**Kick-off: pond-clearing bulldozer**

Our parks workshop looks after shallow ornamental pools. Clearing sticks, weed and bottles means draining a pool or sending someone in with waders. The pool team wants an amphibious tracked RC bulldozer with a pair of jaws, which drives along the bottom and brings debris to the bank. We will build two a year for our own use.

**Needs**

- Work in up to 0.5 m of fresh water, and on land, at 0 to 45 °C. Radio control must hold at full depth.
- Lift 0.1 kg at the jaw tips, in pieces at least 70 mm long and up to 70 mm thick. Carry them 150 mm above the ground.
- Drive at 0.15 m/s for 45 minutes on a charge, and climb ramps of 1 in 5.
- Pass between planting baskets 160 mm apart. Overall length in any position: 600 mm at most.
- Weigh no more than 2.5 kg, since it is lifted out at arm's length.
- Stop driving within half a second of losing the radio signal.
- Let the pool team change the battery at the bank without tools, and the workshop replace any motor or actuator.

**It must work with**

- the team's battery packs: two-cell lithium, 7.4 V, 1.8 Ah, 66 x 34 x 20 mm, XT30 plug
- the team's eight-channel 2.4 GHz transmitter.

**Cost:** material, bought parts and outside work under €1,200 a machine, with no tooling charge.

**Means:** we have welding, sheet metal, machining, woodwork, paint and electronics benches. Our usual suppliers cover castings, mouldings, printed parts, gears, rubber, springs, plating and circuit boards.

The designer's answer:

## What the pool asks of the machine

I measure x forward from the rear wheel's axle, y left from the middle and z up from the floor.

- Water at 0.5 m presses with 4.9 kPa, only 10 N on a 51 mm plug. Sealing is about fit and grit, not strength.
- Every dry litre needs a kilogram to sink it, and the limit is 2.5 kg.
- On a 1 in 5 ramp, 2.0 kg with load pulls back with 2.0 x 9.81 x 0.196 = 3.8 N. Allowing 0.3 of the weight for track drag adds 5.9 N.
- The load has a moment of 0.1 x 9.81 x 0.224 = 0.22 N m about the lift axis.

## Keep little dry and let the rest flood

| Question | Chosen | Rejected, and why |
|---|---|---|
| Dry space | Round tube in a flooded hull | A sealed hull of 224 x 76 x 80 mm holds 1.36 litres, against about 0.6 for tube and pods. Up to 0.8 kg more ballast would use up the mass limit, and its lid has 600 mm of seam. |
| Track motors | Lengthwise, with mitre gears | End to end across the hull, two 52 mm motors need 104 mm, even before shafts, seals and bearings. A 160 mm machine leaves about 92 mm for its hull. |
| Radio | Aerial on a mast | Water absorbs 2.4 GHz. A floating aerial's cable would catch in weed. |
| Body | Printed nylon | Moulding needs tools. Bent sheet needs many added bosses and cradles. |

The pack's diagonal is √(34² + 20²) = 39.4 mm, so 40 mm pipe cannot take it. Drain pipe of 50 x 2 mm can, and costs little. PVC sockets are cemented to its ends. The rear cap has one O-ring, because it comes off at every charge; the bulkhead has two. All three are squeezed 15%, and sponge gaskets keep grit away.

The tube reaches behind the tracks. On the ramp its rear rim, 46.5 mm up and 185 mm behind the rear road wheel, clears level ground by 46.5 - 37 = 9.5 mm. Under water it lifts the tail, so battery, trim plate and three 5 mm ballast plates sit aft.

## Turning the tracks without letting water in

Each 25 mm gear motor gives 0.33 N m at 90 rpm. After seal and gears, 0.3 N m reaches the sprocket. At its 16.3 mm pitch radius that is 18 N a track, 37 N in all, against 9.7 N needed on the ramp. The rest is for weed and turning. Speed is 16 teeth x 6.4 mm x 1.5 rev/s = 154 mm/s.

Each motor lies in a turned pod. Only an 8 mm shaft, behind a lip seal, and the lid pass its wall. At a 0.9 N m peak the mitre gear pushes with 133 N, 17.7 mm beyond the front bearing. With 10.5 mm between bearings, that one carries 133 x 28.2 / 10.5 = 357 N of its rated 590 N. The gears run in a closed case packed with grease.

Drive is at the front, so the rear wheel carries both taut runs: 2 x 0.9 / 0.0163 = 110 N at peak. Slotted tensioners slide it back to tighten the track.

## Lifting and gripping

A standard-size waterproof servo drives the arm's 6 mm shaft through a 1:1 parallel link. The arm and jaws, about 0.2 kg at some 0.1 m, add 0.2 N m to the load's 0.22. The servo is rated at 0.96 N m. The arm rises 55°, and blocks stop it at 58°.

A mini servo closes the lower jaw with 0.5 N m, or 0.5 / 0.104 = 4.8 N at the barbs. The jaw opens 54°, which gives 2 x 104 x sin 27° = 94 mm at the tips. A firm grip stalls this servo, so I specify one that cuts its current back after 2 s.

## Materials and processes for two machines a year

| Pieces | Material | Process |
|---|---|---|
| Hull, lift frame, covers, arms, jaws, wheels, sprockets | PA12 | Sintered; bush seats and arm hubs reamed or milled |
| Tube, mast | PVC | Sawn from stock |
| Tube sockets, rear cap, bulkhead, pod lids | PVC | Turned |
| Motor pods, hub caps | Acetal | Turned |
| Links, hangers | Acetal | Laser-cut, reamed |
| Axles, shafts, dogs, pivot sleeves | Stainless 303 | Turned |
| Ballast and trim plates | Stainless 304 | Laser-cut |
| Crank, cover plates | Aluminium 6061-T6 | Laser-cut, drilled |
| Gaskets, saddle pads | EPDM sponge, EPDM rubber | Laser-cut |

Printing puts cradles, bosses and locating pegs into the pieces without tooling. Most screws go into brass inserts. Motors, mitre gears, servos, bearings, bushes, seals, tracks, receiver and relief valve are bought.

## Power, leads and a switch without a hole

Stalled together, the motors and servos draw 2 x 2.4 + 3.1 + 1.5 = 9.4 A, under the 10 A fuse. A magnetic key under the saddle works a reed switch through the tube's wall. A relief valve in the rear cap opens at 0.5 bar if the pack vents.

Six leads leave through potted holes in the bulkhead: two motors, two servos, lamp and aerial. Each ends in a sealed socket, so a servo, or a motor with its lid and lead, changes without cutting. The jaw lead runs through an eye on the right arm, with slack for its travel.

## Building it and opening it again

1. Fit inserts, bushes and sprockets. Build and leak-test the pods.
2. Drop the pods into the gear case's wall, slide them into mesh and clamp them. Grease and close the case, then add ballast.
3. Lower in the lift frame with servo, link and shaft. Fit fenders, wheels and tracks.
4. Screw the wired tray to the bulkhead and the tube onto both. Plug in the motors and lower the tube.
5. Fit rear covers, saddle, arms and jaws, then bonnet, mast and front covers.
6. Slide in the battery and plug it in, screw in the rear cap by its wing, and push in the key.

After a servo change, its travel is trimmed from the transmitter.

## Does it meet the brief?

| Target | Verdict |
|---|---|
| 0.5 m depth | To be tested. The servos are IP67, a class tested for 30 minutes, so I treat them as wear parts. If one leaks within a 45-minute run, an IP68 type must replace it. |
| Radio at depth | To be tested. On a firm bottom the whole aerial is above water, from z = 514 mm up. Sinking more than 14 mm into silt wets it. The pool team has yet to tell us how deep its silt is; the mast must grow to suit. |
| 0.1 kg at the tips | Lift torque met. Balance under water met on paper for a steel piece at full reach, 0.30 N m against 0.21; to be tested, see below. |
| Pieces 70 mm long, 70 mm thick | Met: tines 48 to 57 mm apart, 94 mm opening. Shorter things fall through. Full opening needs the arm raised 12°. |
| Carried 150 mm up | Met at the tips: about 170 mm, even with the jaw open. A 70 mm bottle held deep in the jaws hangs lower, at about 150 mm; to be tested. |
| 0.15 m/s | Met: 0.154 m/s at rated speed. Level ground takes only 5.9 x 0.0163 / 2 = 0.05 N m a track, so the motors turn faster than that, with speed in hand as the pack runs down. |
| 1 in 5 ramp | Force and tail clearance met; grip to be tested. |
| 45 minutes | To be tested. At an estimated 15 W it takes 11.3 of 13.3 Wh. |
| 160 mm gap | Met: 144 mm over the cover screws. |
| 600 mm length | Met: 535 mm with the arm at full reach. |
| 2.5 kg | Estimated at 1.9 kg; to be weighed. |
| 0 to 45 °C | To be tested. At 45 °C the pods grip their bearings by only 0.01 mm. A seat turned that much too large would lose it, so its tolerance must be settled before release. |
| Stop on signal loss | Set to brake after 0.25 s; to be tested on the first board. |
| Battery and servicing | Met: a hand-turned cap, which takes under 1 N m where finger and thumb give 2 N m, and plugs on every motor and servo. |
| Packs and transmitter | Met: the tray fits the pack, and the receiver is bought to match the transmitter, whose eight channels cover drive, lift, jaw and trim. |
| €1,200, no tooling | Not costed. Drain pipe, printed bodies and stock gears serve it, but prices for material, bought parts and outside work must be added up before we order. No tooling: met, as no piece made to our drawings needs a mould or die. |

The weakest point is balance under water. The machine displaces an estimated 1.4 litres, so two ballast plates would leave about 4 N on the tracks. Taken to act midway between the road wheels, 47 mm behind the front one, that gives 0.19 N m. A 0.1 kg steel piece at full reach takes 0.86 x 0.246 = 0.21 N m, and would tip it. A waterlogged stick takes almost nothing. So three plates are stacked on 20 mm screws: the third adds about 0.8 N x 138 mm = 0.11 N m, which makes 0.30 N m against 0.21. The tank test must still confirm the balance, with 0.1 kg of steel at full reach.

design.py (build123d, millimetres) builds the pieces and their assembly, and ends with product, the parts list, where each made piece names the folder of its shop programs. Its other words: bodies: what moves as one, the first standing still; joins: how the copies of a body hold; joints: a tree, each at 0 in the pose drawn; loops: pins that close a linkage; couples: gears, screws, belts and cables; cables: drawn only; order: each copy with the way it comes from, and how far; show: about six seconds of the product at work; yearly: how many are made in a year; spec: the ratings, loads, sizes and flows of such a product; drives: what moves each axis; tools: tool points with their payload. Part 1 of 4:

FILE: design.py
"""Mecha-Yago ver2.0, an amphibious tracked RC bulldozer with a pair of jaws.

x points forward from the rear wheels, y to the left, z up from the floor. Handed pieces are drawn for the left side.
Hull pieces have the hull's origin, arm pieces the lift axis, jaw pieces the jaw axis; round pieces stand on their own z.
"""

import math
from collections import namedtuple
from functools import cache

from build123d import *


# ---- Fasteners and fits
M3, M3_PITCH, M3_CLEAR, M3_COARSE = 3, 0.5, 3.4, 3.6
M4, M4_PITCH = 4, 0.7
HEAD_BORE, HEAD_SINK = 6.2, 3.2  # counterbore of an M3 cap screw
INSERT_D, INSERT_L, INSERT_HOLE = 4, 4, 6  # brass heat-set inserts
WASHER_T = 0.5
TAPPING_D, TAPPING_PILOT, TAPPING_CLEAR = 2.2, 1.7, 2.4
PEG_D, PEG_L, PEG_PLAY, PEG_SLOT = 3, 2, 0.3, 1  # printed pegs set the screwed pieces to each other
COLLAR_D, COLLAR_H = 5.4, 1.5  # the same, round a screw
PLAY = 0.2  # between printed pieces
SEAT_PLAY = 0.1  # on the radius of a printed cradle
LEAD_IN = 0.3

# ---- Axes
LIFT_X, LIFT_Z, LIFT_RANGE = 170, 85, (0, 55)
JAW_X, JAW_Z, JAW_RANGE = 105, -53, (-24, 30)  # from the lift axis
JAW_DROOP = 6.5
AXLE_Z, ROAD_Z = 35.5, 19
ROAD_X, MID_X, SPROCKET_X = (54, 148), 101, 195
TUBE_Z = 77.5
DEPTH = 500  # of the water that it works in

# ---- Hull
HULL_Y, HULL_WALL, BELLY_Z, FLOOR_Z, RIM_Z = 38, 3, 18, 20, 59
STERN_X, NOSE_X = -17, 206.5
HULL_SIDE = [(STERN_X, RIM_Z), (STERN_X, 29), (-8, BELLY_Z), (197, BELLY_Z), (NOSE_X, 29), (NOSE_X, RIM_Z)]
HULL_ROOM = [(STERN_X + HULL_WALL, RIM_Z), (STERN_X + HULL_WALL, 30), (-6.5, FLOOR_Z), (196, FLOOR_Z), (204.3, 30), (204.3, RIM_Z)]
BILGE_Y, BILGE_Z = 30, 21
PAD_Y, PAD_W = 32.4, 10  # pads for the inserts in the side walls
LEDGE_Y = 28.5  # inner edge of the saddle's pillars, the fenders and the rear covers
BOSS_D, BOSS_Z = 9, 27  # floor bosses
CRADLE_X, RIB_T, CRADLE_NOTCH_Y = 52, 4, 12  # cradle under the front sleeve
LEAD_WAY, LEAD_WAY_D = (20.5, 38), 12  # y, z; a motor's plug passes it
POD_RIB_X, POD_RIB_Z = (112, 156), 30
PILLAR_H, FENDER_PEG = 11, (5, 33.5)
DRAIN_D, DRAIN_X = 5, (0, 44, 90, 134, 167)  # the hull floods, all but its gear case
SHAFT_BOSS_D, SHAFT_BOSS_Y, THRUST_Y = 12, 47.3, 34.1
CASE_Z, CASE_LID_T, CASE_LEDGE, CASE_SCREW_X = 51, 2.5, 1.5, (183, 198)  # the mitre gears run in a closed case, packed with waterproof grease

# ---- Fenders and covers
SIDE_Y, SKIN = 64, 2
DECK_Z, FENDER_IN_Y, SKIRT_Y = RIM_Z + SKIN, 33, 42
FENDER_SIDE = [(-31.5, 47.5), (-31.5, 53), (-19.5, DECK_Z), (208.5, DECK_Z), (219.5, 54), (219.5, 47), (217.5, 47), (217.5, 53), (208, RIM_Z), (-19, RIM_Z), (-29.5, 52), (-29.5, 47.5)]
SKIRT_FOOT_Z = 37
SKIRT_SIDE = [(STERN_X, RIM_Z), (STERN_X, 47), (24, 47), (34, SKIRT_FOOT_Z), (178, SKIRT_FOOT_Z), (186, 45), (NOSE_X, 45), (NOSE_X, RIM_Z)]
COVER_Z, SEAM_X, SEAM = 87, 110.7, 0.7
REAR_COVER_SIDE = [(-15.5, DECK_Z), (-15.5, 73.5), (36, COVER_Z), (SEAM_X, COVER_Z), (SEAM_X, DECK_Z)]
REAR_COVER_ROOM = [(-13.5, DECK_Z), (-13.5, 72), (36.5, COVER_Z - SKIN), (SEAM_X - SKIN, COVER_Z - SKIN), (SEAM_X - SKIN, DECK_Z)]
TUBE_RIB_X, TUBE_RIB_Z, TUBE_RIB_RAKE = -41, 76, 12
STEP_X, COVER_FRONT_X, COVER_HIGH_Z, ARM_GAP_Y = 147.7, 183.5, 92.5, 52
FRONT_COVER_SIDE = [(SEAM_X + PLAY, DECK_Z), (SEAM_X + PLAY, COVER_Z), (STEP_X, COVER_Z), (153.3, COVER_HIGH_Z), (180.5, COVER_HIGH_Z), (COVER_FRONT_X, 89.5), (COVER_FRONT_X, DECK_Z)]
FRONT_COVER_ROOM = [(113, DECK_Z), (113, COVER_Z - SKIN), (148.5, COVER_Z - SKIN), (154, COVER_HIGH_Z - SKIN), (179, COVER_HIGH_Z - SKIN), (181, 88.5), (181, DECK_Z)]
REAR_DRAIN, FRONT_DRAIN, DRAIN_H = (47, 57), (122.5, 127.5), 1
PIVOT_EYE_D, COVER_EDGE = 8.5, 1.5
PLATE_X, PLATE_Z, PLATE_L, PLATE_H, PLATE_T, PLATE_CORNER, PLATE_PITCH = 159.5, 71.5, 20.5, 9.5, 5, 2.5, 10.5
POST_Y = 55  # the fender's post for the front cover
OVERTRAVEL, STOP_TOP_Z, STOP_FRONT_X, STOP_Y = 3, 70, 180, (36, 43)  # the arm's tail meets this block 3 degrees past its range

# ---- Bonnet, lamp and mast
BONNET_X, BONNET_FRONT_X, BONNET_Y, BONNET_Z, BONNET_TOP_Y = 98, 196, 33, 98.5, 20
BROW_X, BROW_Z = 191.5, 90
LOUVRE_Z, LOUVRE_PITCH, LOUVRE_W, LOUVRE_H, LOUVRES = 74.5, 4, 42, 1.8, 4
FAIRING_L, FAIRING_Z = 22, 95.5
BONNET_SCREW_Y, BONNET_SCREW_Z = 23, 66.5
LEAD_SLOT_X, LEAD_SLOT_Z, LEAD_SLOT_W = 184, 78, 5  # way out for the jaw servo's lead
LAMP_X, LAMP_L, LAMP_D, LAMP_Z = 171, 21, 11, 104.3
LAMP_FOOT_X, LAMP_SPIGOT_D, LED_X = 178, 6, 181
LAMP_FOOT, LAMP_FOOT_Y = [(-5.5, 0), (9, 0), (6, 3), (-3, 3)], 4
LED_BORE, LED_LEG_BORE, LAMP_WAY = 6, 4.4, 3.2
LENS_D, LENS_T = 8, 1.5
MAST_X, MAST_D, MAST_WALL = 100.5, 10, 1.5
MAST_L = DEPTH - 30  # the whole aerial stands clear of the water
MAST_FOOT, MAST_BASE_H, MAST_SCREW_Y, MAST_CLAMP_Z = 2, 16, 9, 10.5
MAST_BASE_FRONT = 12
MAST_BASE_PLAN = [(-7, 9.5), (-3, 13.5), (6, 13.5), (MAST_BASE_FRONT, 7.5)]
MAST_CAP_T, MAST_CAP_PLUG = 2, 6
AERIAL_WAY, AERIAL_D, AERIAL_L, AERIAL_SEAT = 6, 3.4, 55, 5
MAST_TAB_X, MAST_TAB_Y = 95.5, 13  # the bonnet's tab under the mast base

# ---- Dry tube: drain pipe 50 x 2 with two screwed closures, M48 x 1.5
TUBE_D, TUBE_WALL, CEMENT = 50, 2, 0.1
SOCKET_X, SOCKET_L, SOCKET_D, SOCKET_RIM_D, SOCKET_RIM_T = -126, 58.5, 57, 62, 3.5
SLEEVE_X, SLEEVE_L, SLEEVE_D = 83, 43, 55
SEAL_BORE, SEAL_BORE_L = 51.4, 12
CLOSURE_THREAD, CLOSURE_PITCH, CLOSURE_THREAD_L = 48, 1.5, 10
TUBE_X = SOCKET_X + SEAL_BORE_L + CLOSURE_THREAD_L
TUBE_L = SLEEVE_X - SEAL_BORE_L - CLOSURE_THREAD_L - TUBE_X
GASKET_T, GASKET_GAP, REAR_GASKET_D = 2.5, 1.8, 61  # squeezed 28 % by hand; it keeps grit off the O-rings
CORD, GROOVE_W = 2, 2.7  # O-rings run in silicone grease; the tube's are squeezed 15 %
SPIGOT_D, GROOVE_D, BULKHEAD_GROOVES = 51.2, 48, (3.7, 8.4)
CAP_GROOVES = BULKHEAD_GROOVES[:1]  # the cap comes off for each charge: under 1 N m with one greased ring
SPIGOT_L = GASKET_GAP + SEAL_BORE_L  # its shoulder is the closure's stop
RELIEF_D, RELIEF_W = 45.8, 2.7
PLUG_L = SPIGOT_L + CLOSURE_THREAD_L - 0.5
CAP_T, CAP_RECESS_D, CAP_RECESS_L = 3, 34, 20
WING_L, WING_W, WING_H = 54, 6, 10  # finger and thumb give 2 N m on it
VALVE_R, VALVE_THREAD, VALVE_PITCH, VALVE_THREAD_L = 12.5, 8, 1, 7  # the relief valve lets a failing pack's gas out
VALVE_AF, VALVE_H, VALVE_BORE = 12, 6, 4
SEAL_RING_D, SEAL_RING_BORE, SEAL_RING_T = 13, 8.7, 1  # bonded seal M8
BULKHEAD_D, BULKHEAD_T, BULKHEAD_RECESS_L, POTTING_T = 54, 8.2, 23, 5
BULKHEAD_AF, BULKHEAD_FLAT_L = 50, 5  # for a spanner; between the lift frame's cheeks they set the tube upright
BULKHEAD_X = SLEEVE_X + GASKET_GAP + BULKHEAD_T
TRAY_SCREWS, TRAY_SCREW_L, TRAY_PILOT_L = [(9, 17.7), (-9, 17.7)], 9.5, 8.5  # y, z from the tube's axis
MOTOR_LEAD, SERVO_LEAD, LAMP_LEAD, COAX, WIRE, BATTERY_WIRE = 2.5, 2.5, 2.5, 1.5, 1, 2.3
ENTRIES = {"left motor": (8, -11, MOTOR_LEAD), "right motor": (-8, -11, MOTOR_LEAD), "lift servo": (-13.5, 4, SERVO_LEAD),
           "jaw servo": (-6, 10, SERVO_LEAD), "lamp": (10, 9, LAMP_LEAD), "aerial": (8, 1, COAX)}  # y, z from the tube's axis, and size

# ---- Sealed plugs: each lead that leaves the tube is a short tail with a socket
Inline = namedtuple("Inline", "d half nose_d nose_l")
LEAD_PLUG, COAX_PLUG = Inline(7.5, 16, 5, 6), Inline(5.5, 11, 3.5, 4)
CLIP_WALL, CLIP_L, CLIP_BARB = 1.2, 8, 0.4
RACK_X, RACK_Z, RACK_Y = 134, 91.5, {"lift servo": -12, "jaw servo": -1, "lamp": 10}  # over the lift servo
MOTOR_PLUG_X, MOTOR_PLUG_Y, MOTOR_PLUG_Z = 48, 5.5, 43.5  # under the sleeve
AERIAL_PLUG_Z = 86  # under the mast

# ---- Saddle and switch key
SADDLE_X, SADDLE_Y, SADDLE_FLANGE_Z, SADDLE_Z, SADDLE_ROOF = (27.5, 75), 38.5, 97.5, 112, 2.5
SADDLE_SLOPE, SADDLE_OUT, SADDLE_IN, SADDLE_GAP_Y = 42, 32.7, 29.1, 26.5  # the sloping cheeks, from the tube's axis
SADDLE_SCREW_X, SADDLE_SCREW_Y = (34.5, 67.5), 32.5
SADDLE_PAD_X, SADDLE_PAD_L, SADDLE_PAD_W, SADDLE_PAD_T = 56, 24, 10, 2
KEY_NOSE_X, KEY_W, KEY_T, KEY_RAMP = 69, 18, 3.8, (5.2, 3)  # its nose climbs the sleeve's end
KEY_HEAD_L, KEY_HEAD_W, KEY_RIB, GUIDE_H = 7, 11, 2, (1.5, 5)  # the rib passes only under the left guide
DETENT_X, DETENT, DETENT_RECESS = 46, [(0.3, 0.5), (1.4, 0)], [(0.3, 0.6), (1.6, 0)]  # the magnets pull this ridge into the roof: about 9 N to draw the key
MAGNET_X = (36.5, 55.5)  # unlike poles down: 2.1 mT at the reed switch, which closes at 1.5, and 1 mT at most once the key is drawn
MAGNET_D, MAGNET_T, KEEPER_D, KEEPER_T = 15, 3, 9, 0.8

# ---- Tray and electrics, from the tube's axis
TRAY_R, HOOP_R, HOOP_T, TRAY_FLOOR_Z, TRAY_FLOOR_Y = 22.2, 19.5, 2.5, -11.5, 17  # the pipe's bore may be as small as 45.2
TRAY_X = (TUBE_X + 0.8, SLEEVE_X + GASKET_GAP - PLUG_L)
TRAY_RAIL_Y, TRAY_RAIL_H, POST_D, POST_HOLE_L = 19.4, 8, 5.5, 7
RAMP_X, RAMP_DROP, RAMP_Y, LIP_Y = -92, 4.5, 21, 14.5  # ramps lead the pack in, lips hold it down
BATTERY_L, BATTERY_W, BATTERY_H, BATTERY_PLAY, BATTERY_STOP_H = 66, 34, 20, 0.4, 8
BATTERY_X = TUBE_X
BATTERY_STOP_X = BATTERY_X + BATTERY_L + BATTERY_PLAY
BATTERY_FRAME_X = (-90, BATTERY_STOP_X - HOOP_T)
TAB_L, TAB_W, TAB_T, TAB_LAP = 28, 16, 0.5, 9  # the pack is drawn out by this tab
XT30_W, XT30_H, XT30_PITCH, SOCKET_BODY_L, PLUG_BODY_L, PLUG_NOSE_L = 10.2, 5.2, 5, 13.7, 7, 6
XT30_X, XT30_Z = -108.5, TRAY_FLOOR_Z + BATTERY_H + XT30_H / 2  # the plugs lie loose on the pack, and come out of the mouth with it
TRIM_X, TRIM_L, TRIM_W, TRIM_T, TRIM_SINK = -91, 106, 24, 6, 1  # weight in the tail, which the dry tube floats
BOARD_X, BOARD_Z, BOARD_L, BOARD_W, BOARD_T, BOARD_CORNER = 21, -1, 72, 38, 1.6, 2
BOARD_HOLES, BOARD_HOLE_D, BOARD_SCREW_L = [(x, y) for x in (-32.5, 32.5) for y in (-15.5, 15.5)], TAPPING_CLEAR, 6.5
SOCKETS = {"battery": (-23, 0), "left motor": (9, 8), "right motor": (9, -8), "lift servo": (16, -12.5), "jaw servo": (23.2, -5.2), "lamp": (25.5, 12.5),
           "receiver": (29.6, 4.5), "leak probe": (29.6, -4)}
RECEIVER_X, RECEIVER_SIZE = 18, (35, 20, 6.5)
PROBE_X, PROBE_SIZE, PROBE_WAY_X, PROBE_WAY_Y = 26, (20, 12, 1.6), (38, 54), 7

# ---- Running gear
WHEEL_Y, WHEEL_W, WHEEL_R = 50, 10, 15
GUIDE_R, GUIDE_W = 13, 2.4  # groove for the track's guide horns
WHEEL_DISH_R, WHEEL_WEB, WHEEL_HUB_R, WHEEL_HUB_TOP = 11.7, (3.3, 5.8), 5, 8.5
WHEEL_HOLE_D, WHEEL_HOLE_R = 3.2, 7.6
IDLERS = [(0, AXLE_Z, 35), (ROAD_X[0], ROAD_Z, 55), (MID_X, AXLE_Z, 18), (ROAD_X[1], ROAD_Z, 3)]  # x, z, angle of the first hole
AXLE_BOSS_Y, AXLE_BOSS_D = 49.5, 11
HEX_AF, JOURNAL_D = 6, 3.95
AXLE_THREAD_L, AXLE_COLLAR_L, AXLE_JOURNAL_L, AXLE_TIP_D, AXLE_TIP_L = 6, 1.5, 7.9, 3, 3.3  # the tip is knurled for its cap
AXLE_RELIEF_D, AXLE_RELIEF_W, AXLE_INSERT_L = 2.3, 1.5, 6  # the collar seats on the insert
HUB_CAP_D, HUB_CAP_L, HUB_CAP_BORE, HUB_CAP_BORE_L, DIMPLE_D, DIMPLE_DEPTH = 6, 4.7, 2.9, 3.6, 2.4, 0.5
Bush = namedtuple("Bush", "bore outside length flange flange_t")
SMALL_BUSH, SPROCKET_BUSH, LIFT_BUSH = Bush(4, 5.5, 6, 9.5, 0.75), Bush(5, 7, 5, 11, 1), Bush(6, 8, 4, 12, 1)
WHEEL_BUSH_Z = 1.95  # the bush's seat, from the wheel's inner face
WHEEL_SEAT_L = SMALL_BUSH.length - SMALL_BUSH.flange_t + PLAY
SPROCKET_TEETH, TOOTH_R, TOOTH_ROOT, TOOTH_TIP = 16, 17.3, 2.6, 1
SPROCKET_BACK, SPROCKET_DISH_Z, SPROCKET_RIM_R, SPROCKET_DOME_R = 1.5, 7.5, 13.3, 3.6
SPROCKET_HOLE_D, SPROCKET_HOLE_R, SPROCKET_TURN = 2.4, 7, 90
PIP_D, PIP_H, PIP_R, PIP_ANGLE = 1.6, 0.6, 5.8, 225
SPROCKET_HEX_AF, SPROCKET_HEX_L, SPROCKET_SHAFT_D, SPROCKET_SHAFT_L, DOME_FOOT_R, DOME_H = 7, 6.5, 4.95, 26, 4.3, 5  # the shaft's hexagon head holds the sprocket on
TRACK_W, TRACK_LINKS, TRACK_PITCH_R, TRACK_BACK_R, GROUSER_R = 16, 78, 16.3, 17.8, ROAD_Z  # drawn taut
GROUSER_W, HORN_W, TOOTH_WINDOW_W, LINK_GAP = 2.2, 2, 3.2, 0.8
CARRIER_Y, CARRIER_SEAM_Z, CARRIER_STEP = 47, 13, 0.6  # z from the wheel's axle
CARRIER_HALF = [(17, 29.5), (23, 23), (23, 4.5), (13, -5.5)]
CARRIER_LEDGE_X, CARRIER_LEDGE_Z = 20, 9
CARRIER_SPOT_D, CARRIER_SPOT_DEPTH = 10, 0.5
REAR_CARRIER_SCREWS, FRONT_CARRIER_SCREWS = [(-10.5, 23.3), (10.5, 23.3)], [(0, 21.5)]
TENSIONER_HALF = [(-7, 7), (-3, 11.3), (21.5, 11.3), (28, 4.8)]  # it slides under the skirt
TENSIONER_T, TENSIONER_SCREW_X, TENSIONER_SCREW_Z, TENSION_TRAVEL = 6, 22, 4.2, 4  # a key reaches its screws past the wheel
BALLAST_X, BALLAST_L, BALLAST_W, BALLAST_T, BALLAST_PITCH, BALLAST_HOLE_D, BALLAST_PLATES = 10, 42, 56, 5, 28, 4, 3  # with two, a steel piece at full reach would tip it under water

# ---- Track drives, z from the gear motor's face
POD_Y, POD_D, POD_BORE, POD_BACK, POD_NOSE = 17, 30, 25.2, 65, 34
POD_AF = 22  # flats on the nose; in the gear case's wall they take the motor's torque
CHAMBER_D, CHAMBER_L, POD_NECK_D = 10, 13, 14
BEARING_BORE, BEARING_D, BEARING_W, BEARING_RINGS, BEARING_Z = 8, 16, 5, (10.6, 11), (14, 24.5)  # 688; at 0.9 N m the front one bears 360 N of its 590
BEARING_SEAT_D, POD_SEAT_D, LIP_SEAL_W = 8.009, 15.95, 4  # m5 on the shaft; the acetal still grips the rings when warm
MOTOR_D, GEARBOX_L, MOTOR_L, MOTOR_SCREW_R, MOTOR_SHAFT_L = 25, 21, 52, 8.5, 10  # 25 mm gear motor, two M3 holes 17 apart
STUD_HOLE_D, STUD_HOLE_L = 5.7, 3.5  # blind; the heads of two cap screws in the motor's face key it
SHAFT_D, FLAT = 4, 0.5
DOG_D, DOG_Z, DOG_SCREW_Z, DOG_SLOT_W = 9, (3, 13.5), 6.5, 3.2  # the dog drives the pod shaft's tang and passes no side load
TANG_W, TANG_Z, DOG_SLOT_Z, SHAFT_COLLAR_D = 3, 11, 10.5, 10
LID_T, LID_GROOVE_D, LID_GROOVE_Z, LID_WELL_D, LID_WELL_L = 2.5, 22, 1.8, 14, 4
LID_SPIGOT_L, LID_SKIRT_D, LID_SKIRT_L = POD_BACK - MOTOR_L - 0.3, 21, 6.2  # its skirt keeps the motor forward
GEAR_MODULE, GEAR_TEETH, GEAR_MOUNT, GEAR_FACE, GEAR_HUB_D, GEAR_BORE, GEAR_BACKLASH = 1, 16, 16, 3.5, 10, 5, 0.1
GEAR_PIN_D, GEAR_PIN_WALL, GEAR_PIN_Z = 1.5, 0.3, 3.3
POD_GEAR_Z, POD_TIP_D, POD_TIP_L = POD_NOSE + 1.5, 4.98, 9  # the gear seats on the shaft's shoulder
MOTOR_X = SPROCKET_X - GEAR_MOUNT - POD_GEAR_Z
POD_FRONT_X = MOTOR_X + POD_NOSE
CASE_X = POD_FRONT_X - RIB_T
LID_X = MOTOR_X - POD_BACK - LID_T
CLAMP_SCREW_X, CLAMP_SCREW_Y, CLAMP_FOOT_T, CLAMP_FOOT_Y, CLAMP_TRAVEL = 65, 7, 3, 13, 1.2
CLAMP_T, CLAMP_Y, CLAMP_HOOD_L, CLAMP_HOOD_Z, CLAMP_TOP_Z = 5, 28, 8, 43.5, 53.5
CLAMP_NOTCH_Y, CLAMP_NOTCH_Z, CLAMP_SLOT_W = 7, 41.5, 5

# ---- Lift and jaw drives
Servo = namedtuple("Servo", "length width down up axis ears ear_t pitch rows hole spline_d spline_h horn ribbed")
LIFT_SERVO = Servo(40.2, 20.2, 24.3, 12.2, 10.1, 54.4, 2.4, 49.5, (-5, 5), 4.5, 5.9, 4, 14, True)  # standard servo, holes 49.5 x 10, 25-tooth spline
JAW_SERVO = Servo(29.5, 14, 19, 7, 7, 44, 2, 38, (0,), 3.3, 5, 3.3, 12, False)  # mini servo
EAR_RIB_L, EAR_RIB_T, EAR_RIB_H, EAR_RIB_PLAY = 4.6, 1, 1.8, 0.3  # a standard servo has a rib on the output's side of each ear; the wall is notched for them
SERVO_COLLAR, HORN_CROWN, HORN_T, SERVO_WALL = 1.2, 1.8, 3.5, 5
LIFT_SERVO_AT = (146, -4, 75)
JAW_SERVO_AT = (74.5, 6, -25.5)  # from the lift axis
LIFT_LINK_L = math.dist((LIFT_X, LIFT_Z), LIFT_SERVO_AT[::2])
JAW_LINK_L, JAW_LUG, LUG_T = 22, (-27, 6), 5.5  # 1.9 : 1 fully open, and over 2.2 : 1 wherever the jaws grip; a driver reaches the lug over the heel
LINK_T, LINK_W, LINK_BORE = 4, 9, 5.1
PIVOT_D, PIVOT_L, PIVOT_FLANGE_D, PIVOT_FLANGE_T, PIVOT_BORE = 5, 4.4, 7, 0.6, 3.1
LIFT_SHAFT_D, LIFT_SHAFT_Y, CRANK_FLAT_L = 5.95, 49, 8
ARM_PIN_Y, ARM_PIN_D, ARM_PIN_L, ARM_PIN_WALL = 45, 2.5, 14, 0.5
CRANK_T, CRANK_HUB_D, CRANK_ANGLE = 8, 16, -90
RAIL_Y, RAIL_Z, FRAME_SCREW_X, FRAME_SCREW_Z = 28, 47.5, (120, 168), 52
ARCH_L, TOWER_Y, TOWER_T, TOWER_R, FRAME_FRONT_X = 11.7, 25.5, 4, 7, 187
TOWER_SIDE = [(-5, -33), (12, -33), (TOWER_R, 0), (-5, 0)]  # from the lift axis
CHEEK_Z = (68, 85)
HOLD_DOWN_Z, EAR_MARGIN, FRAME_FLOOR_Z = 46.5, 4, (51.2, 53.7)
FRAME_RIB_Z = 58  # the lift link swings over the front rib
ARCH_HALF = [(30.5, DECK_Z), (30.5, 85.5), (18.3, BONNET_Z - SKIN), (5, BONNET_Z - SKIN), (5, 90.5), (16, 90.5), (25, 82), (25, RIM_Z), (30.5, RIM_Z)]

# ---- Arm and upper jaw, from the lift axis
ARM_Y, ARM_T, ARM_BAND_Y = 38, 4, 35
ARM_SIDE = [(-19.5, 8), (-13.5, 12.5), (18, 12.5), (86, -22), (100, -22), (102, -24), (102, -39), (99, -42), (84, -42), (37, -18), (9, -18), (0.5, -8), (-19.5, -8)]
ARM_BAND = [(0, 12.5), (18, 12.5), (86, -22), (90.3, -22), (90.3, -32), (84, -32), (17, 2), (0, 2)]
ARM_HUB_D, ARM_HUB_Y, ARM_BORE_L = 14, (30.8, 51), 18.7
TRUNNION_D, TRUNNION_SINK, NIPPLE_D, NIPPLE_BORE = 7.5, 1.3, 5, 2.4
LEAD_EYE, EYE_L, EYE_W, EYE_H, EYE_WALL, EYE_SLIT = (27, -10), 3, 4.4, 7, 0.8, 2  # the jaw servo's lead is pressed in through the slit
ARM_END_SCREWS, PRONG_SCREWS, BAR_SCREW = [(96, -26.5), (96, -37.5)], [(50, -19.5), (70, -19.5)], (57.5, -38.5)
BEAM_PEG, PRONG_PEGS, PLATE_PEGS, BAR_PEG = (96, -32), [(43, -17), (76.5, -27)], [(60, -18), (60, -28.5)], (62.5, -38.5)
PRONG_Y, TRUSS_Y, PRONG_TOP, PRONG_UNDER, RAIL_TOP = 50, 45.5, -14, -19, -26.5
PRONG_SIDE = [(20.5, -23.5), (20.5, -18.5), (25.5, PRONG_TOP), (198.5, PRONG_TOP), (203.5, -19.5), (201.5, -22), (186, -22), (183.5, PRONG_UNDER), (136, PRONG_UNDER), (123, -33.5), (60, -33.5), (50, -23.5)]
PRONG_INNER_Y, TIP_Y = ARM_Y + ARM_T + 0.5, 24
# seen from above, each prong cranks inward until its barb stands over the tine's
PRONG_PLAN = [(20, PRONG_Y), (136, PRONG_Y), (183, 36), (204, 36), (204, TIP_Y), (183, TIP_Y), (146, 31), (132, PRONG_INNER_Y), (20, PRONG_INNER_Y)]
PRONG_WINDOW = [(80, PRONG_UNDER), (127, PRONG_UNDER), (120, RAIL_TOP), (80, RAIL_TOP)]
TRUSS_END_X, TRUSS_FOOT, PRONG_BOSS_D = 140, -40, 7.5
PRONG_CREST = [(72, PRONG_TOP), (76, -9), (127, -9), (132, PRONG_TOP)]
SIDE_PLATE_T, SIDE_PLATE_FOOT = 4, [(70.5, -34.5), (70.5, -41), (68.5, -43), (53.5, -43), (51.5, -41), (51.5, -34.5)]
SIDE_PLATE_SIDE = [(51.5, -31), (44, -23.5), (44, PRONG_TOP), (73, PRONG_TOP), (77, PRONG_UNDER), (81.5, PRONG_UNDER), (81.5, -24), *SIDE_PLATE_FOOT]
BAR_X, BAR_H = (52, 66), 7
BEAM_X, BEAM_Z, BEAM_BROW = (90.5, 102), (-42, -16.3), (4, 7)
BEAM_LIP = (101, 103.5, -35.3, -22.5)  # x and z of the lip that keys each hanger
BEAM_WALL, CHEEK_Y, ROOF_Y = 3, 27, (-22, -13)

# ---- Lower jaw, from the jaw axis with the tines level
HANGER_T = LINK_T
HANGER_Y = ARM_Y - HANGER_T
HANGER_SIDE = [(-14.5, 31), (-14.5, 3), (-8, -4.5), (3, -4.5), (5.5, -2), (5.5, 15.5), (3.5, 17.5), (-3, 17.5), (-3, 31)]
SPARE_HOLE_Z = 10.5
FORK_Y, WEB_Y, TINE_Y, FORK_SOLE, TINE_TOP = 28.5, HANGER_Y - PLAY, 36, -18, -13
FORK_HEEL = [(-19, FORK_SOLE), (-29, -7), (-29, -0.5), (-26.5, 2), (-21, 2), (-19, 0), (-19, -3), (-14, -8.5), (16, -8.5), (21, TINE_TOP)]
FORK_TINE = [(87.5, TINE_TOP), (89, -11), (103.5, -11), (105.5, -13.5), (97.5, FORK_SOLE)]
FORK_PLAN = [(-30, FORK_Y), (41.5, FORK_Y), (87.5, TIP_Y), (106, TIP_Y), (106, 31.5), (87.5, 31.5), (41.5, TINE_Y), (-30, TINE_Y)]
FORK_WEB = [(-21, -15), (-21, 1), (-4.5, 1), (-4.5, 3.5), (-1.5, 6.5), (11.5, 6.5), (17, 1), (28, 1), (41.5, TINE_TOP), (41.5, -15)]
FORK_SLOT, FORK_SLOT_SIZE = (18, -3.7), (18, 3)
NUT_AF, NUT_SINK = 5.5, 3
BRIDGE = [(-20, -9), (-8, -9), (-8, -16), (-18, -16), (-20, -14)]

CUT, TRIM = Mode.SUBTRACT, Mode.INTERSECT
FOOT = (Align.CENTER, Align.CENTER, Align.MIN)
FORWARD, BACK, LEFT, RIGHT, UP, DOWN = (1, 0, 0), (-1, 0, 0), (0, 1, 0), (0, -1, 0), (0, 0, 1), (0, 0, -1)
SIDES = (1, -1)


# ---- Features
def outline(plane, points):
    with BuildSketch(plane) as sketch:
        Polygon(*points, align=None)
    return sketch.sketch


def pad_x(points, x0, x1, mode=Mode.ADD):
    """An outline in y, z, extruded from x0 to x1."""
    extrude(outline(Plane.YZ.offset(x0), points), x1 - x0, dir=FORWARD, mode=mode)


def pad_y(points, y0, y1, mode=Mode.ADD):
    """An outline in x, z, extruded from y0 to y1."""
    extrude(outline(Plane.XZ.offset(-y0), points), y1 - y0, dir=LEFT, mode=mode)


def pad_z(points, z0, z1, mode=Mode.ADD):
    """An outline in x, y, extruded from z0 to z1."""
    extrude(outline(Plane.XY.offset(z0), points), z1 - z0, dir=UP, mode=mode)


def turn(profile, mode=Mode.ADD):
    """An outline in r, z, revolved about z."""
    revolve(outline(Plane.XZ, profile), Axis.Z, mode=mode)


def block(x0, x1, y0, y1, z0, z1, mode=Mode.ADD):
    with Locations((x0, y0, z0)):
        Box(x1 - x0, y1 - y0, z1 - z0, align=Align.MIN, mode=mode)


def seat(point, axis, x_dir=None):
    """A place whose z points along the axis."""
    return Location(Plane(point, x_dir or (UP if axis[0] else FORWARD), axis))


def boss(points, axis, d, length, mode=Mode.ADD):
    with Locations(*[seat(point, axis) for point in points]):
        Cylinder(d / 2, length, align=FOOT, mode=mode)


def bore(points, axis, d, depth):
    boss(points, axis, d, depth, CUT)


def seat_bore(points, axis, d, depth):
    """A bore that takes a bush, pin or shaft, with its lead-in."""
    bore(points, axis, d, depth)
    with Locations(*[seat(point, axis) for point in points]):
        Cone(d / 2 + LEAD_IN, d / 2, LEAD_IN, align=FOOT, mode=CUT)


def insert_holes(points, axis, depth):
    seat_bore(points, axis, INSERT_D, depth)


def pegs(points, axis, length=PEG_L):
    with Locations(*[seat(point, axis) for point in points]):
        Cylinder(PEG_D / 2, length - LEAD_IN, align=FOOT)
        with Locations((0, 0, length - LEAD_IN)):
            Cone(PEG_D / 2, PEG_D / 2 - LEAD_IN, LEAD_IN, align=FOOT)


def peg_holes(points, axis):
    seat_bore(points, axis, PEG_D + PEG_PLAY, PEG_L + 0.5)


def hole_and_slot(hole, slot, y):
    """For two pegs, in a face that looks left. The slot points at the hole."""
    peg_holes(on_y([hole], y), RIGHT)
    with BuildSketch(Plane.XZ.offset(-y)) as sketch:
        with Locations(slot):
            SlotCenterToCenter(PEG_SLOT, PEG_D + PEG_PLAY, heading(hole, slot))
    extrude(sketch.sketch, PEG_L + 0.5, dir=RIGHT, mode=CUT)


def plug_clips(x, places, foot_z):
    """Open clips for the sealed plugs, at y, z, each on a stalk that stands on foot_z."""
    inside, mouth = LEAD_PLUG.d + SEAT_PLAY, LEAD_PLUG.d / 2 - CLIP_BARB
    for y, z in places:
        boss([(x, y, z)], FORWARD, inside + 2 * CLIP_WALL, CLIP_L)
        block(x, x + CLIP_L, y - SKIN, y + SKIN, foot_z, z)
        bore([(x, y, z)], FORWARD, inside, CLIP_L)
        pad_x([(y + u, z + v) for u, v in mirrored([(mouth, 0), (mouth, 2.4), (mouth + 2, 5.4)])], x, x + CLIP_L, CUT)


def on_y(points, y):
    return [(x, y, z) for x, z in points]


def mirrored(half):
    """A whole outline from the half with a positive first coordinate."""
    return [*half, *[(-u, v) for u, v in reversed(half)]]


def polar(r, angle, centre=(0, 0)):
    return centre[0] + r * math.cos(math.radians(angle)), centre[1] + r * math.sin(math.radians(angle))


def hexagon(across_flats):
    return [polar(across_flats / math.sqrt(3), 60 * k) for k in range(6)]


def ring(outside, inside, length):
    with BuildPart() as part:
        Cylinder(outside / 2, length, align=FOOT)
        Cylinder(inside / 2, length, align=FOOT, mode=CUT)
    return part.part


def other_hand(left):
    with BuildPart() as right:
        mirror(left, about=Plane.XZ)
    return right.part


# ---- Places that several pieces share
SADDLE_SCREWS = [(x, SADDLE_SCREW_Y) for x in SADDLE_SCREW_X]
CARRIER_SCREWS = [(x + dx, ROAD_Z + dz) for x, screws in zip(ROAD_X, (REAR_CARRIER_SCREWS, FRONT_CARRIER_SCREWS)) for dx, dz in screws]
TENSIONER_SCREWS = [(TENSIONER_SCREW_X, AXLE_Z + s * TENSIONER_SCREW_Z) for s in SIDES]
FRAME_SCREWS = [(x, FRAME_SCREW_Z) for x in FRAME_SCREW_X]
PLATE_SCREWS = [(PLATE_X + s * PLATE_PITCH / 2, PLATE_Z) for s in SIDES]
BALLAST_SCREWS = [(BALLAST_X, s * BALLAST_PITCH / 2) for s in SIDES]
CASE_SCREWS = [(x, 0) for x in CASE_SCREW_X]
CLAMP_SCREWS = [(CLAMP_SCREW_X, s * CLAMP_SCREW_Y) for s in SIDES]
MAST_SCREWS = [(MAST_X, s * MAST_SCREW_Y) for s in SIDES]
BONNET_SCREWS = [(s * BONNET_SCREW_Y, BONNET_SCREW_Z) for s in SIDES]
HULL_IN_Y = HULL_Y - HULL_WALL
BONNET_GAP_Y = BONNET_Y + PLAY
CASE_FRONT_X = HULL_ROOM[-1][0]


def servo_screws(servo, at):
    middle = at[0] + servo.axis - servo.length / 2
    return [(middle + s * servo.pitch / 2, at[2] + row) for s in SIDES for row in servo.rows]


def horn_top(servo):
    return servo.up + SERVO_COLLAR + servo.spline_h + HORN_CROWN


def wall_y(servo, at):
    """The wall lies on the output's side of the ears, so that the servo's lead stays behind it."""
    return at[1] + servo.ear_t, at[1] + servo.ear_t + SERVO_WALL


def servo_window(servo, at):
    (x, _, z), (near, far) = at, wall_y(servo, at)
    tail, head = x + servo.axis - servo.length, x + servo.axis
    block(tail - PLAY, head + PLAY, near, far, z - servo.width / 2 - PLAY, z + servo.width / 2 + PLAY, CUT)
    if servo.ribbed:
        reach, half = EAR_RIB_L + EAR_RIB_PLAY, EAR_RIB_T / 2 + EAR_RIB_PLAY
        block(tail - reach, head + reach, near, near + EAR_RIB_H + EAR_RIB_PLAY, z - half, z + half, CUT)
    insert_holes(on_y(servo_screws(servo, at), near), LEFT, SERVO_WALL)


def saddle_collars(z):
    boss([(x, y, z) for x, y in SADDLE_SCREWS], UP, COLLAR_D, COLLAR_H)


def collar_seats(z):
    seat_bore([(x, y, z) for x, y in SADDLE_SCREWS], UP, COLLAR_D + 2 * PLAY, COLLAR_H + 0.5)


def pod_seats(x, length):
    bore([(x, s * POD_Y, AXLE_Z) for s in SIDES], FORWARD, POD_D + 2 * SEAT_PLAY, length)


def nose_slot(width):
    """The way down for the left pod's nose, in y, z."""
    return [(POD_Y + y, z) for y, z in mirrored([(width / 2, AXLE_Z), (width / 2, CASE_Z)])]


def nose_seat(x):
    """The nose's section with its play: a circle with two flats."""
    with BuildSketch(Plane.YZ.offset(x)) as section:
        with Locations((POD_Y, AXLE_Z)):
            Circle(POD_D / 2 + SEAT_PLAY)
            Rectangle(POD_AF + PLAY, 2 * POD_D, mode=TRIM)
    return section.sketch


def axle_boss(x, y, z, d=AXLE_BOSS_D):
    boss([(x, y, z)], LEFT, d, AXLE_BOSS_Y - y)
    insert_holes([(x, AXLE_BOSS_Y, z)], RIGHT, AXLE_INSERT_L + 1.5)


LIFT_LINK_Y = LIFT_SERVO_AT[1] + horn_top(LIFT_SERVO)
JAW_LINK_Y = JAW_SERVO_AT[1] + horn_top(JAW_SERVO)


# ---- Hull and body
def make_hull():
    with BuildPart() as hull:
        pad_y(HULL_SIDE, 0, HULL_Y)
        pad_y(HULL_ROOM, 0, HULL_IN_Y, CUT)
        pad_x([(BILGE_Y - 2, FLOOR_Z), (HULL_IN_Y, FLOOR_Z), (HULL_IN_Y, BILGE_Z + 2)], HULL_ROOM[2][0], HULL_ROOM[3][0])
        # cradle for the front sleeve; the motors' plugs are clipped in its notch
        notch_z = MOTOR_PLUG_Z - LEAD_PLUG.d / 2 - CLIP_WALL - 1
        block(CRADLE_X, CRADLE_X + RIB_T, 0, HULL_IN_Y, FLOOR_Z, RIM_Z)
        block(CRADLE_X, CRADLE_X + RIB_T, 0, CRADLE_NOTCH_Y, notch_z, RIM_Z, CUT)
        bore([(CRADLE_X, *LEAD_WAY)], FORWARD, LEAD_WAY_D, RIB_T)
        bore([(CRADLE_X, 0, TUBE_Z)], FORWARD, SLEEVE_D + 2 * SEAT_PLAY, RIB_T)
        plug_clips(CRADLE_X, [(MOTOR_PLUG_Y, MOTOR_PLUG_Z)], notch_z - SKIN)
        bore([(STERN_X, 0, TUBE_Z)], FORWARD, TUBE_D + 2 * SEAT_PLAY, HULL_WALL)
        # cradles for the pods
        for x in POD_RIB_X:
            block(x, x + RIB_T, 0, HULL_IN_Y, FLOOR_Z, POD_RIB_Z)
            pod_seats(x, RIB_T)
        # gear case: a wall that the pods' noses drop into, a partition and a ledge for the lid
        block(CASE_X, POD_FRONT_X, 0, HULL_IN_Y, FLOOR_Z, CASE_Z)
        pad_x(nose_slot(POD_AF + PLAY), CASE_X, POD_FRONT_X, CUT)
        extrude(nose_seat(CASE_X), RIB_T, mode=CUT)
        pad_y([(POD_FRONT_X, CASE_Z), (POD_FRONT_X, FLOOR_Z), *HULL_ROOM[3:5], (CASE_FRONT_X, CASE_Z)], 0, BOSS_D / 2 - 0.5)
        pad_x([(HULL_IN_Y - CASE_LEDGE, CASE_Z), (HULL_IN_Y, CASE_Z), (HULL_IN_Y, CASE_Z - 2 * CASE_LEDGE)], POD_FRONT_X, CASE_FRONT_X)
        # pillars for the saddle and pads for the fender's peg and the running gear
        for x, y in [*SADDLE_SCREWS, FENDER_PEG]:
            block(x - BOSS_D / 2, x + BOSS_D / 2, LEDGE_Y, HULL_IN_Y, RIM_Z - PILLAR_H, RIM_Z)
        insert_holes([(x, y, RIM_Z) for x, y in SADDLE_SCREWS], DOWN, INSERT_HOLE + 2)
        peg_holes([(*FENDER_PEG, RIM_Z)], DOWN)
        for x, z in CARRIER_SCREWS + TENSIONER_SCREWS:
            block(x - PAD_W / 2, x + PAD_W / 2, PAD_Y, HULL_IN_Y, z - PAD_W / 2, z + PAD_W / 2)
        insert_holes(on_y(CARRIER_SCREWS + TENSIONER_SCREWS, HULL_Y), RIGHT, HULL_Y - PAD_Y)
        bore(on_y(FRAME_SCREWS, HULL_Y), RIGHT, M3_CLEAR, HULL_WALL)
        pad_x([(BILGE_Y, BELLY_Z), (HULL_Y, BELLY_Z), (HULL_Y, BILGE_Z)], STERN_X, NOSE_X, CUT)
        # housing of the sprocket shaft's bushes
        boss([(SPROCKET_X, THRUST_Y, AXLE_Z)], LEFT, SHAFT_BOSS_D, SHAFT_BOSS_Y - THRUST_Y)
        for y, way in ((THRUST_Y, LEFT), (SHAFT_BOSS_Y, RIGHT)):
            seat_bore([(SPROCKET_X, y, AXLE_Z)], way, SPROCKET_BUSH.outside, SHAFT_BOSS_Y - THRUST_Y)
        mirror(about=Plane.XZ)
        boss([(x, y, FLOOR_Z) for x, y in BALLAST_SCREWS + CLAMP_SCREWS], UP, BOSS_D, BOSS_Z - FLOOR_Z)
        insert_holes([(x, y, BOSS_Z) for x, y in BALLAST_SCREWS + CLAMP_SCREWS], DOWN, INSERT_HOLE)
        insert_holes([(x, y, CASE_Z) for x, y in CASE_SCREWS], DOWN, INSERT_HOLE + 1)
        bore([(x, 0, BELLY_Z) for x in DRAIN_X], UP, DRAIN_D, FLOOR_Z - BELLY_Z)
    return hull.part


def make_gear_case_lid():
    """Its tongues close the slots over the pods' noses and hold them down. It is bedded in grease."""
    with BuildPart() as lid:
        pad_x(nose_slot(POD_AF), CASE_X, POD_FRONT_X)
        bore([(CASE_X, POD_Y, AXLE_Z)], FORWARD, POD_D + 2 * SEAT_PLAY, RIB_T)
        block(CASE_X, CASE_FRONT_X - PLAY, 0, HULL_IN_Y - PLAY, CASE_Z, CASE_Z + CASE_LID_T)
        mirror(about=Plane.XZ)
        bore([(x, y, CASE_Z) for x, y in CASE_SCREWS], UP, M3_CLEAR, CASE_LID_T)
    return lid.part


@cache
def make_left_fender():
    angle = LIFT_RANGE[1] + OVERTRAVEL
    (x0, z0), (cos, sin) = polar(ARM_SIDE[-1][1], angle + 90, (LIFT_X, LIFT_Z)), polar(1, angle)
    stop_face = [(x0 + (z - z0) * cos / sin, z) for z in (DECK_Z, STOP_TOP_Z)]
    with BuildPart() as fender:
        pad_y(FENDER_SIDE, FENDER_IN_Y, SIDE_Y)
        block(STERN_X, BULKHEAD_X - 1, LEDGE_Y, FENDER_IN_Y, RIM_Z, DECK_Z)
        pad_y(SKIRT_SIDE, HULL_Y, SKIRT_Y)
        axle_boss(MID_X, HULL_Y, AXLE_Z)
        pad_y([*stop_face, (stop_face[1][0] + SKIN, STOP_TOP_Z), (STOP_FRONT_X, DECK_Z)], *STOP_Y)
        block(PLATE_X - PLATE_L / 2, PLATE_X + PLATE_L / 2, POST_Y, SIDE_Y - SKIN, DECK_Z, PLATE_Z + PLATE_H / 2)
        insert_holes(on_y(PLATE_SCREWS, SIDE_Y - SKIN), RIGHT, SIDE_Y - SKIN - POST_Y)
        bore(on_y(CARRIER_SCREWS + FRAME_SCREWS, HULL_Y), LEFT, M3_CLEAR, SKIRT_Y - HULL_Y)
        pegs([(*FENDER_PEG, RIM_Z)], DOWN)
        saddle_collars(DECK_Z)
        bore([(x, y, RIM_Z) for x, y in SADDLE_SCREWS], UP, M3_CLEAR, SKIN + COLLAR_H)
    return fender.part


def make_right_fender():
    return other_hand(make_left_fender())


@cache
def make_left_rear_cover():
    rib_y, rib_end, notch_x = TUBE_D / 2 + 0.3, SLEEVE_X - SLEEVE_L - PLAY, BULKHEAD_X - 1
    with BuildPart() as cover:
        pad_y(REAR_COVER_SIDE, LEDGE_Y, SIDE_Y)
        chamfer(cover.edges().filter_by(Axis.Z).group_by(Axis.X)[-1].sort_by(Axis.Y)[-1], SEAM)
        pad_y(REAR_COVER_ROOM, LEDGE_Y + SKIN, SIDE_Y - SKIN, CUT)
        block(notch_x, SEAM_X, LEDGE_Y, BONNET_GAP_Y, DECK_Z, COVER_Z, CUT)
        # the rib along the tube; its front end stops the sleeve
        pad_x([(rib_y, TUBE_RIB_Z), (rib_y, COVER_Z), (rib_y + 1.5, COVER_Z), (LEDGE_Y + SKIN, TUBE_RIB_Z + 2), (LEDGE_Y + SKIN, TUBE_RIB_Z)], TUBE_RIB_X, rib_end)
        pad_y([(TUBE_RIB_X, TUBE_RIB_Z + 1), (TUBE_RIB_X + TUBE_RIB_RAKE, COVER_Z), (TUBE_RIB_X, COVER_Z)], rib_y, LEDGE_Y + SKIN, CUT)
        for x, y in SADDLE_SCREWS:
            block(x - BOSS_D / 2, x + BOSS_D / 2, LEDGE_Y, y + 4, DECK_Z, COVER_Z)
        saddle_collars(COVER_Z)
        collar_seats(DECK_Z)
        bore([(x, y, DECK_Z) for x, y in SADDLE_SCREWS], UP, M3_CLEAR, COVER_Z + COLLAR_H - DECK_Z)
        block(*REAR_DRAIN, SIDE_Y - SKIN, SIDE_Y, DECK_Z, DECK_Z + DRAIN_H, CUT)
    return cover.part


def make_right_rear_cover():
    return other_hand(make_left_rear_cover())


@cache
def make_left_front_cover():
    with BuildPart() as cover:
        pad_y(FRONT_COVER_SIDE, BONNET_GAP_Y, SIDE_Y)
        outer = cover.faces().sort_by(Axis.Y)[-1].edges()
        chamfer(outer.sort_by(Axis.X)[0], SEAM)
        chamfer(cover.faces().sort_by(Axis.Y)[-1].edges().sort_by(Axis.X)[-2:], COVER_EDGE)
        pad_y(FRONT_COVER_ROOM, BONNET_GAP_Y, SIDE_Y - SKIN, CUT)
        block(STEP_X - 0.5, COVER_FRONT_X, BONNET_GAP_Y, ARM_GAP_Y, DECK_Z, COVER_HIGH_Z, CUT)  # the arm swings here
        bore([(LIFT_X, SIDE_Y, LIFT_Z)], RIGHT, PIVOT_EYE_D, SKIN)
        bore(on_y(PLATE_SCREWS, SIDE_Y), RIGHT, M3_CLEAR, SKIN)
        block(*FRONT_DRAIN, SIDE_Y - SKIN, SIDE_Y, DECK_Z, DECK_Z + DRAIN_H, CUT)
    return cover.part


def make_right_front_cover():
    return other_hand(make_left_front_cover())


def make_cover_plate():
    x, y, c = PLATE_L / 2, PLATE_H / 2, PLATE_CORNER
    with BuildPart() as plate:
        pad_z(mirrored([(x - c, y), (x, y - c), (x, c - y), (x - c, -y)]), 0, PLATE_T)
        bore([(s * PLATE_PITCH / 2, 0, 0) for s in SIDES], UP, M3_CLEAR, PLATE_T)
    return plate.part

def make_bonnet():
    in_y, in_z, in_x = BONNET_Y - SKIN, BONNET_Z - SKIN, BONNET_FRONT_X - SKIN
    with BuildPart() as room:
        pad_x([(0, DECK_Z), (in_y, DECK_Z), (in_y, COVER_Z - 0.9), (BONNET_TOP_Y - 0.8, in_z), (0, in_z)], BONNET_X, in_x)
        pad_y([(BROW_X - 1.2, in_z), (in_x, in_z), (in_x, BROW_Z - 0.5)], 0, in_y, CUT)
        block(LIFT_X - FAIRING_L / 2 + SKIN, LIFT_X + FAIRING_L / 2 - SKIN, 0, in_y, DECK_Z, FAIRING_Z - SKIN)
    with BuildPart() as bonnet:
        pad_x([(0, DECK_Z), (BONNET_Y, DECK_Z), (BONNET_Y, COVER_Z), (BONNET_TOP_Y, BONNET_Z), (0, BONNET_Z)], BONNET_X, BONNET_FRONT_X)
        pad_y([(BROW_X, BONNET_Z), (BONNET_FRONT_X, BONNET_Z), (BONNET_FRONT_X, BROW_Z)], 0, BONNET_Y, CUT)
        chamfer(bonnet.edges().filter_by(Axis.Z).group_by(Axis.X)[-1].sort_by(Axis.Y)[-1], 1.5)
        # fairing over the lift bearing
        pad_y([(LIFT_X + x, z) for x, z in mirrored([(FAIRING_L / 2 - 1.5, FAIRING_Z), (FAIRING_L / 2, FAIRING_Z - 1.5), (FAIRING_L / 2, LIFT_Z)])], 0, BONNET_Y)
        add(room.part, mode=CUT)
        block(MAST_TAB_X, BONNET_X, 0, MAST_TAB_Y, in_z, BONNET_Z)
        # it lifts off over the arms' hubs
        bore([(LIFT_X, in_y, LIFT_Z)], LEFT, ARM_HUB_D + 1, SKIN)
        block(LIFT_X - ARM_HUB_D / 2 - 0.5, LIFT_X + ARM_HUB_D / 2 + 0.5, in_y, BONNET_Y, DECK_Z, LIFT_Z, CUT)
        mirror(about=Plane.XZ)
        block(LIFT_X, LEAD_SLOT_X + LEAD_SLOT_W, -BONNET_Y, -in_y, LEAD_SLOT_Z - LEAD_SLOT_W / 2, LEAD_SLOT_Z + LEAD_SLOT_W / 2, CUT)
        with Locations(*[(BONNET_FRONT_X, 0, LOUVRE_Z + k * LOUVRE_PITCH) for k in range(LOUVRES)]):
            Box(2 * SKIN, LOUVRE_W, LOUVRE_H, mode=CUT)
        bore([(BONNET_FRONT_X, y, z) for y, z in BONNET_SCREWS], BACK, M3_CLEAR, SKIN)
        bore([(x, y, BONNET_Z) for x, y in MAST_SCREWS], DOWN, M3_CLEAR, SKIN)
        block(MAST_TAB_X, MAST_X + AERIAL_WAY / 2, -AERIAL_WAY / 2, AERIAL_WAY / 2, in_z, BONNET_Z, CUT)
        bore([(LAMP_FOOT_X, 0, BONNET_Z)], DOWN, LAMP_SPIGOT_D + PLAY, SKIN)
    return bonnet.part


def make_lamp_housing():
    """Its origin is the middle of its foot."""
    rise, back = LAMP_Z - BONNET_Z, LAMP_X - LAMP_FOOT_X
    front = back + LAMP_L
    with BuildPart() as lamp:
        boss([(back, 0, rise)], FORWARD, LAMP_D, LAMP_L)
        chamfer(lamp.edges().filter_by(GeomType.CIRCLE).sort_by(Axis.X)[0], 1.5)
        chamfer(lamp.edges().filter_by(GeomType.CIRCLE).sort_by(Axis.X)[-1], 0.5)
        pad_y(LAMP_FOOT, -LAMP_FOOT_Y, LAMP_FOOT_Y)
        boss([(0, 0, 0)], DOWN, LAMP_SPIGOT_D, SKIN)
        bore([(front, 0, rise)], BACK, LENS_D + PLAY, LENS_T)
        bore([(front, 0, rise)], BACK, LED_BORE, LAMP_X + LAMP_L - LED_X)
        bore([(-LAMP_WAY, 0, rise)], FORWARD, LED_LEG_BORE, LAMP_L / 2)
        bore([(0, 0, -SKIN)], UP, LAMP_WAY, SKIN + rise)
    return lamp.part


def make_lamp_lens():
    with BuildPart() as lens:
        Cylinder(LENS_D / 2, LENS_T, align=FOOT)
    return lens.part


def make_mast_base():
    with BuildPart() as base:
        pad_z([*MAST_BASE_PLAN, *[(x, -y) for x, y in reversed(MAST_BASE_PLAN)]], 0, MAST_BASE_H)
        chamfer(base.edges().group_by(Axis.Z)[-1], 1)
        seat_bore([(0, 0, MAST_BASE_H)], DOWN, MAST_D + PLAY, MAST_BASE_H - MAST_FOOT)
        bore([(0, 0, 0)], UP, AERIAL_WAY, MAST_FOOT)
        bore([(0, y, 0) for _, y in MAST_SCREWS], UP, M3_CLEAR, MAST_BASE_H)
        insert_holes([(MAST_BASE_FRONT, 0, MAST_CLAMP_Z)], BACK, MAST_BASE_FRONT)
    return base.part


def make_mast():
    return ring(MAST_D, MAST_D - 2 * MAST_WALL, MAST_L)


def make_mast_cap():
    plug = MAST_D / 2 - MAST_WALL - PLAY / 2
    with BuildPart() as cap:
        turn([(0, -MAST_CAP_PLUG), (plug - 0.5, -MAST_CAP_PLUG), (plug, 0.5 - MAST_CAP_PLUG), (plug, 0), (MAST_D / 2, 0), (MAST_D / 2, MAST_CAP_T), (0, MAST_CAP_T)])
        fillet(cap.edges().sort_by(Axis.Z)[-1], 1)
        bore([(0, 0, -MAST_CAP_PLUG)], UP, AERIAL_D + PLAY, AERIAL_SEAT)
    return cap.part


def make_aerial():
    with BuildPart() as aerial:
        Cylinder(AERIAL_D / 2, AERIAL_L, align=FOOT)
    return aerial.part


def make_saddle():
    cos, sin = polar(1, SADDLE_SLOPE)
    under, guide_y = SADDLE_Z - SADDLE_ROOF, KEY_W / 2 + LEAD_IN

    def cheek(distance, z):
        return (distance - (z - TUBE_Z) * sin) / cos, z

    knee = TUBE_Z + (SADDLE_IN - SADDLE_GAP_Y * cos) / sin
    with BuildPart() as saddle:
        block(*SADDLE_X, 0, SADDLE_Y, COVER_Z, SADDLE_FLANGE_Z)
        chamfer(saddle.edges().filter_by(Axis.Z).group_by(Axis.Y)[-1], 2)
        chamfer(saddle.edges().group_by(Axis.Z)[-1].filter_by(lambda edge: edge.center().Y > 1), 1.2)
        pad_x([(0, COVER_Z), (SADDLE_GAP_Y + 2, COVER_Z), cheek(SADDLE_OUT, knee + 3), cheek(SADDLE_OUT, SADDLE_Z), (0, SADDLE_Z)], *SADDLE_X)
        pad_x([(0, COVER_Z), (SADDLE_GAP_Y, COVER_Z), (SADDLE_GAP_Y, knee), cheek(SADDLE_IN, under), (0, under)], *SADDLE_X, CUT)
        collar_seats(COVER_Z)
        bore([(x, y, COVER_Z) for x, y in SADDLE_SCREWS], UP, M3_CLEAR, SADDLE_FLANGE_Z - COVER_Z)
        mirror(about=Plane.XZ)
        # guides of the switch key, the recess for its ridge and the seats of its keepers
        for s, height in zip(SIDES, GUIDE_H):
            block(*SADDLE_X, *sorted((s * guide_y, s * (guide_y + SADDLE_ROOF))), under - height, under)
        pad_y([(DETENT_X + x, under + z) for x, z in mirrored(DETENT_RECESS)], -guide_y, guide_y, CUT)
        bore([(x, 0, under) for x in MAGNET_X], UP, KEEPER_D + PLAY, KEEPER_T)
    return saddle.part


def make_saddle_pad():
    with BuildPart() as pad:
        Box(SADDLE_PAD_L, SADDLE_PAD_W, SADDLE_PAD_T, align=FOOT)
    return pad.part


def make_switch_key():
    """z = 0 is the top of its magnets. Its head stops behind the saddle, where finger and thumb take it."""
    neck, (ramp_l, ramp_h) = SADDLE_X[0] - LEAD_IN, KEY_RAMP
    with BuildPart() as key:
        pad_y([(neck, 0), (neck, -KEY_T), (KEY_NOSE_X - ramp_l, -KEY_T), (KEY_NOSE_X, ramp_h - KEY_T), (KEY_NOSE_X, 0)], -KEY_W / 2, KEY_W / 2)
        for s in SIDES:
            pad_z([(KEY_NOSE_X - 2, s * KEY_W / 2), (KEY_NOSE_X, s * KEY_W / 2), (KEY_NOSE_X, s * (KEY_W / 2 - 2))], -KEY_T, 0, CUT)
        block(neck, KEY_NOSE_X - ramp_l, KEY_W / 2, KEY_W / 2 + KEY_RIB, -KEY_T, KEY_RIB - KEY_T)
        pad_y([(DETENT_X + x, z) for x, z in mirrored(DETENT)], -KEY_W / 2, KEY_W / 2)
        block(neck - KEY_HEAD_L, neck, -KEY_HEAD_W / 2, KEY_HEAD_W / 2, -KEY_T, SADDLE_ROOF)
        bore([(neck - KEY_HEAD_L / 2, s * (KEY_HEAD_W / 2 + 2), -KEY_T) for s in SIDES], UP, 6, KEY_T + SADDLE_ROOF)  # finger hollows
        bore([(x, 0, 0) for x in MAGNET_X], DOWN, MAGNET_D + PLAY, MAGNET_T)
    return key.part


def make_ballast_plate():
    with BuildPart() as plate:
        with BuildSketch():
            RectangleRounded(BALLAST_L, BALLAST_W, 3)
            with GridLocations(0, BALLAST_PITCH, 1, 2):
                Circle(BALLAST_HOLE_D / 2, mode=CUT)
        extrude(amount=BALLAST_T)
    return plate.part


def make_plate(length, width, thickness):
    with BuildPart() as plate:
        with BuildSketch():
            RectangleRounded(length, width, 2)
        extrude(amount=thickness)
    return plate.part


def make_trim_plate():
    return make_plate(TRIM_L, TRIM_W, TRIM_T)


def make_pull_tab():
    return make_plate(TAB_L, TAB_W, TAB_T)


# ---- Dry tube
def make_tube():
    return ring(TUBE_D, TUBE_D - 2 * TUBE_WALL, TUBE_L)


def socket_bore(length):
    """From the far end to the mouth at z = 0: pipe seat, thread and seal bore."""
    pipe, thread, seal, land = (TUBE_D + CEMENT) / 2, CLOSURE_THREAD / 2, SEAL_BORE / 2, SEAL_BORE_L + CLOSURE_THREAD_L
    return [(pipe + 0.4, length), (pipe, length - 0.4), (pipe, land), (thread, land), (thread, SEAL_BORE_L), (seal, SEAL_BORE_L), (seal, 1.2), (seal + 0.45, 0)]


def make_rear_socket():
    rim, r = SOCKET_RIM_D / 2, SOCKET_D / 2
    with BuildPart() as socket:
        turn([(rim - 0.4, 0), (rim, 0.4), (rim, SOCKET_RIM_T - 0.4), (rim - 0.4, SOCKET_RIM_T), (r, SOCKET_RIM_T), (r, SOCKET_L - 0.8), (r - 0.8, SOCKET_L), *socket_bore(SOCKET_L)])
    return socket.part
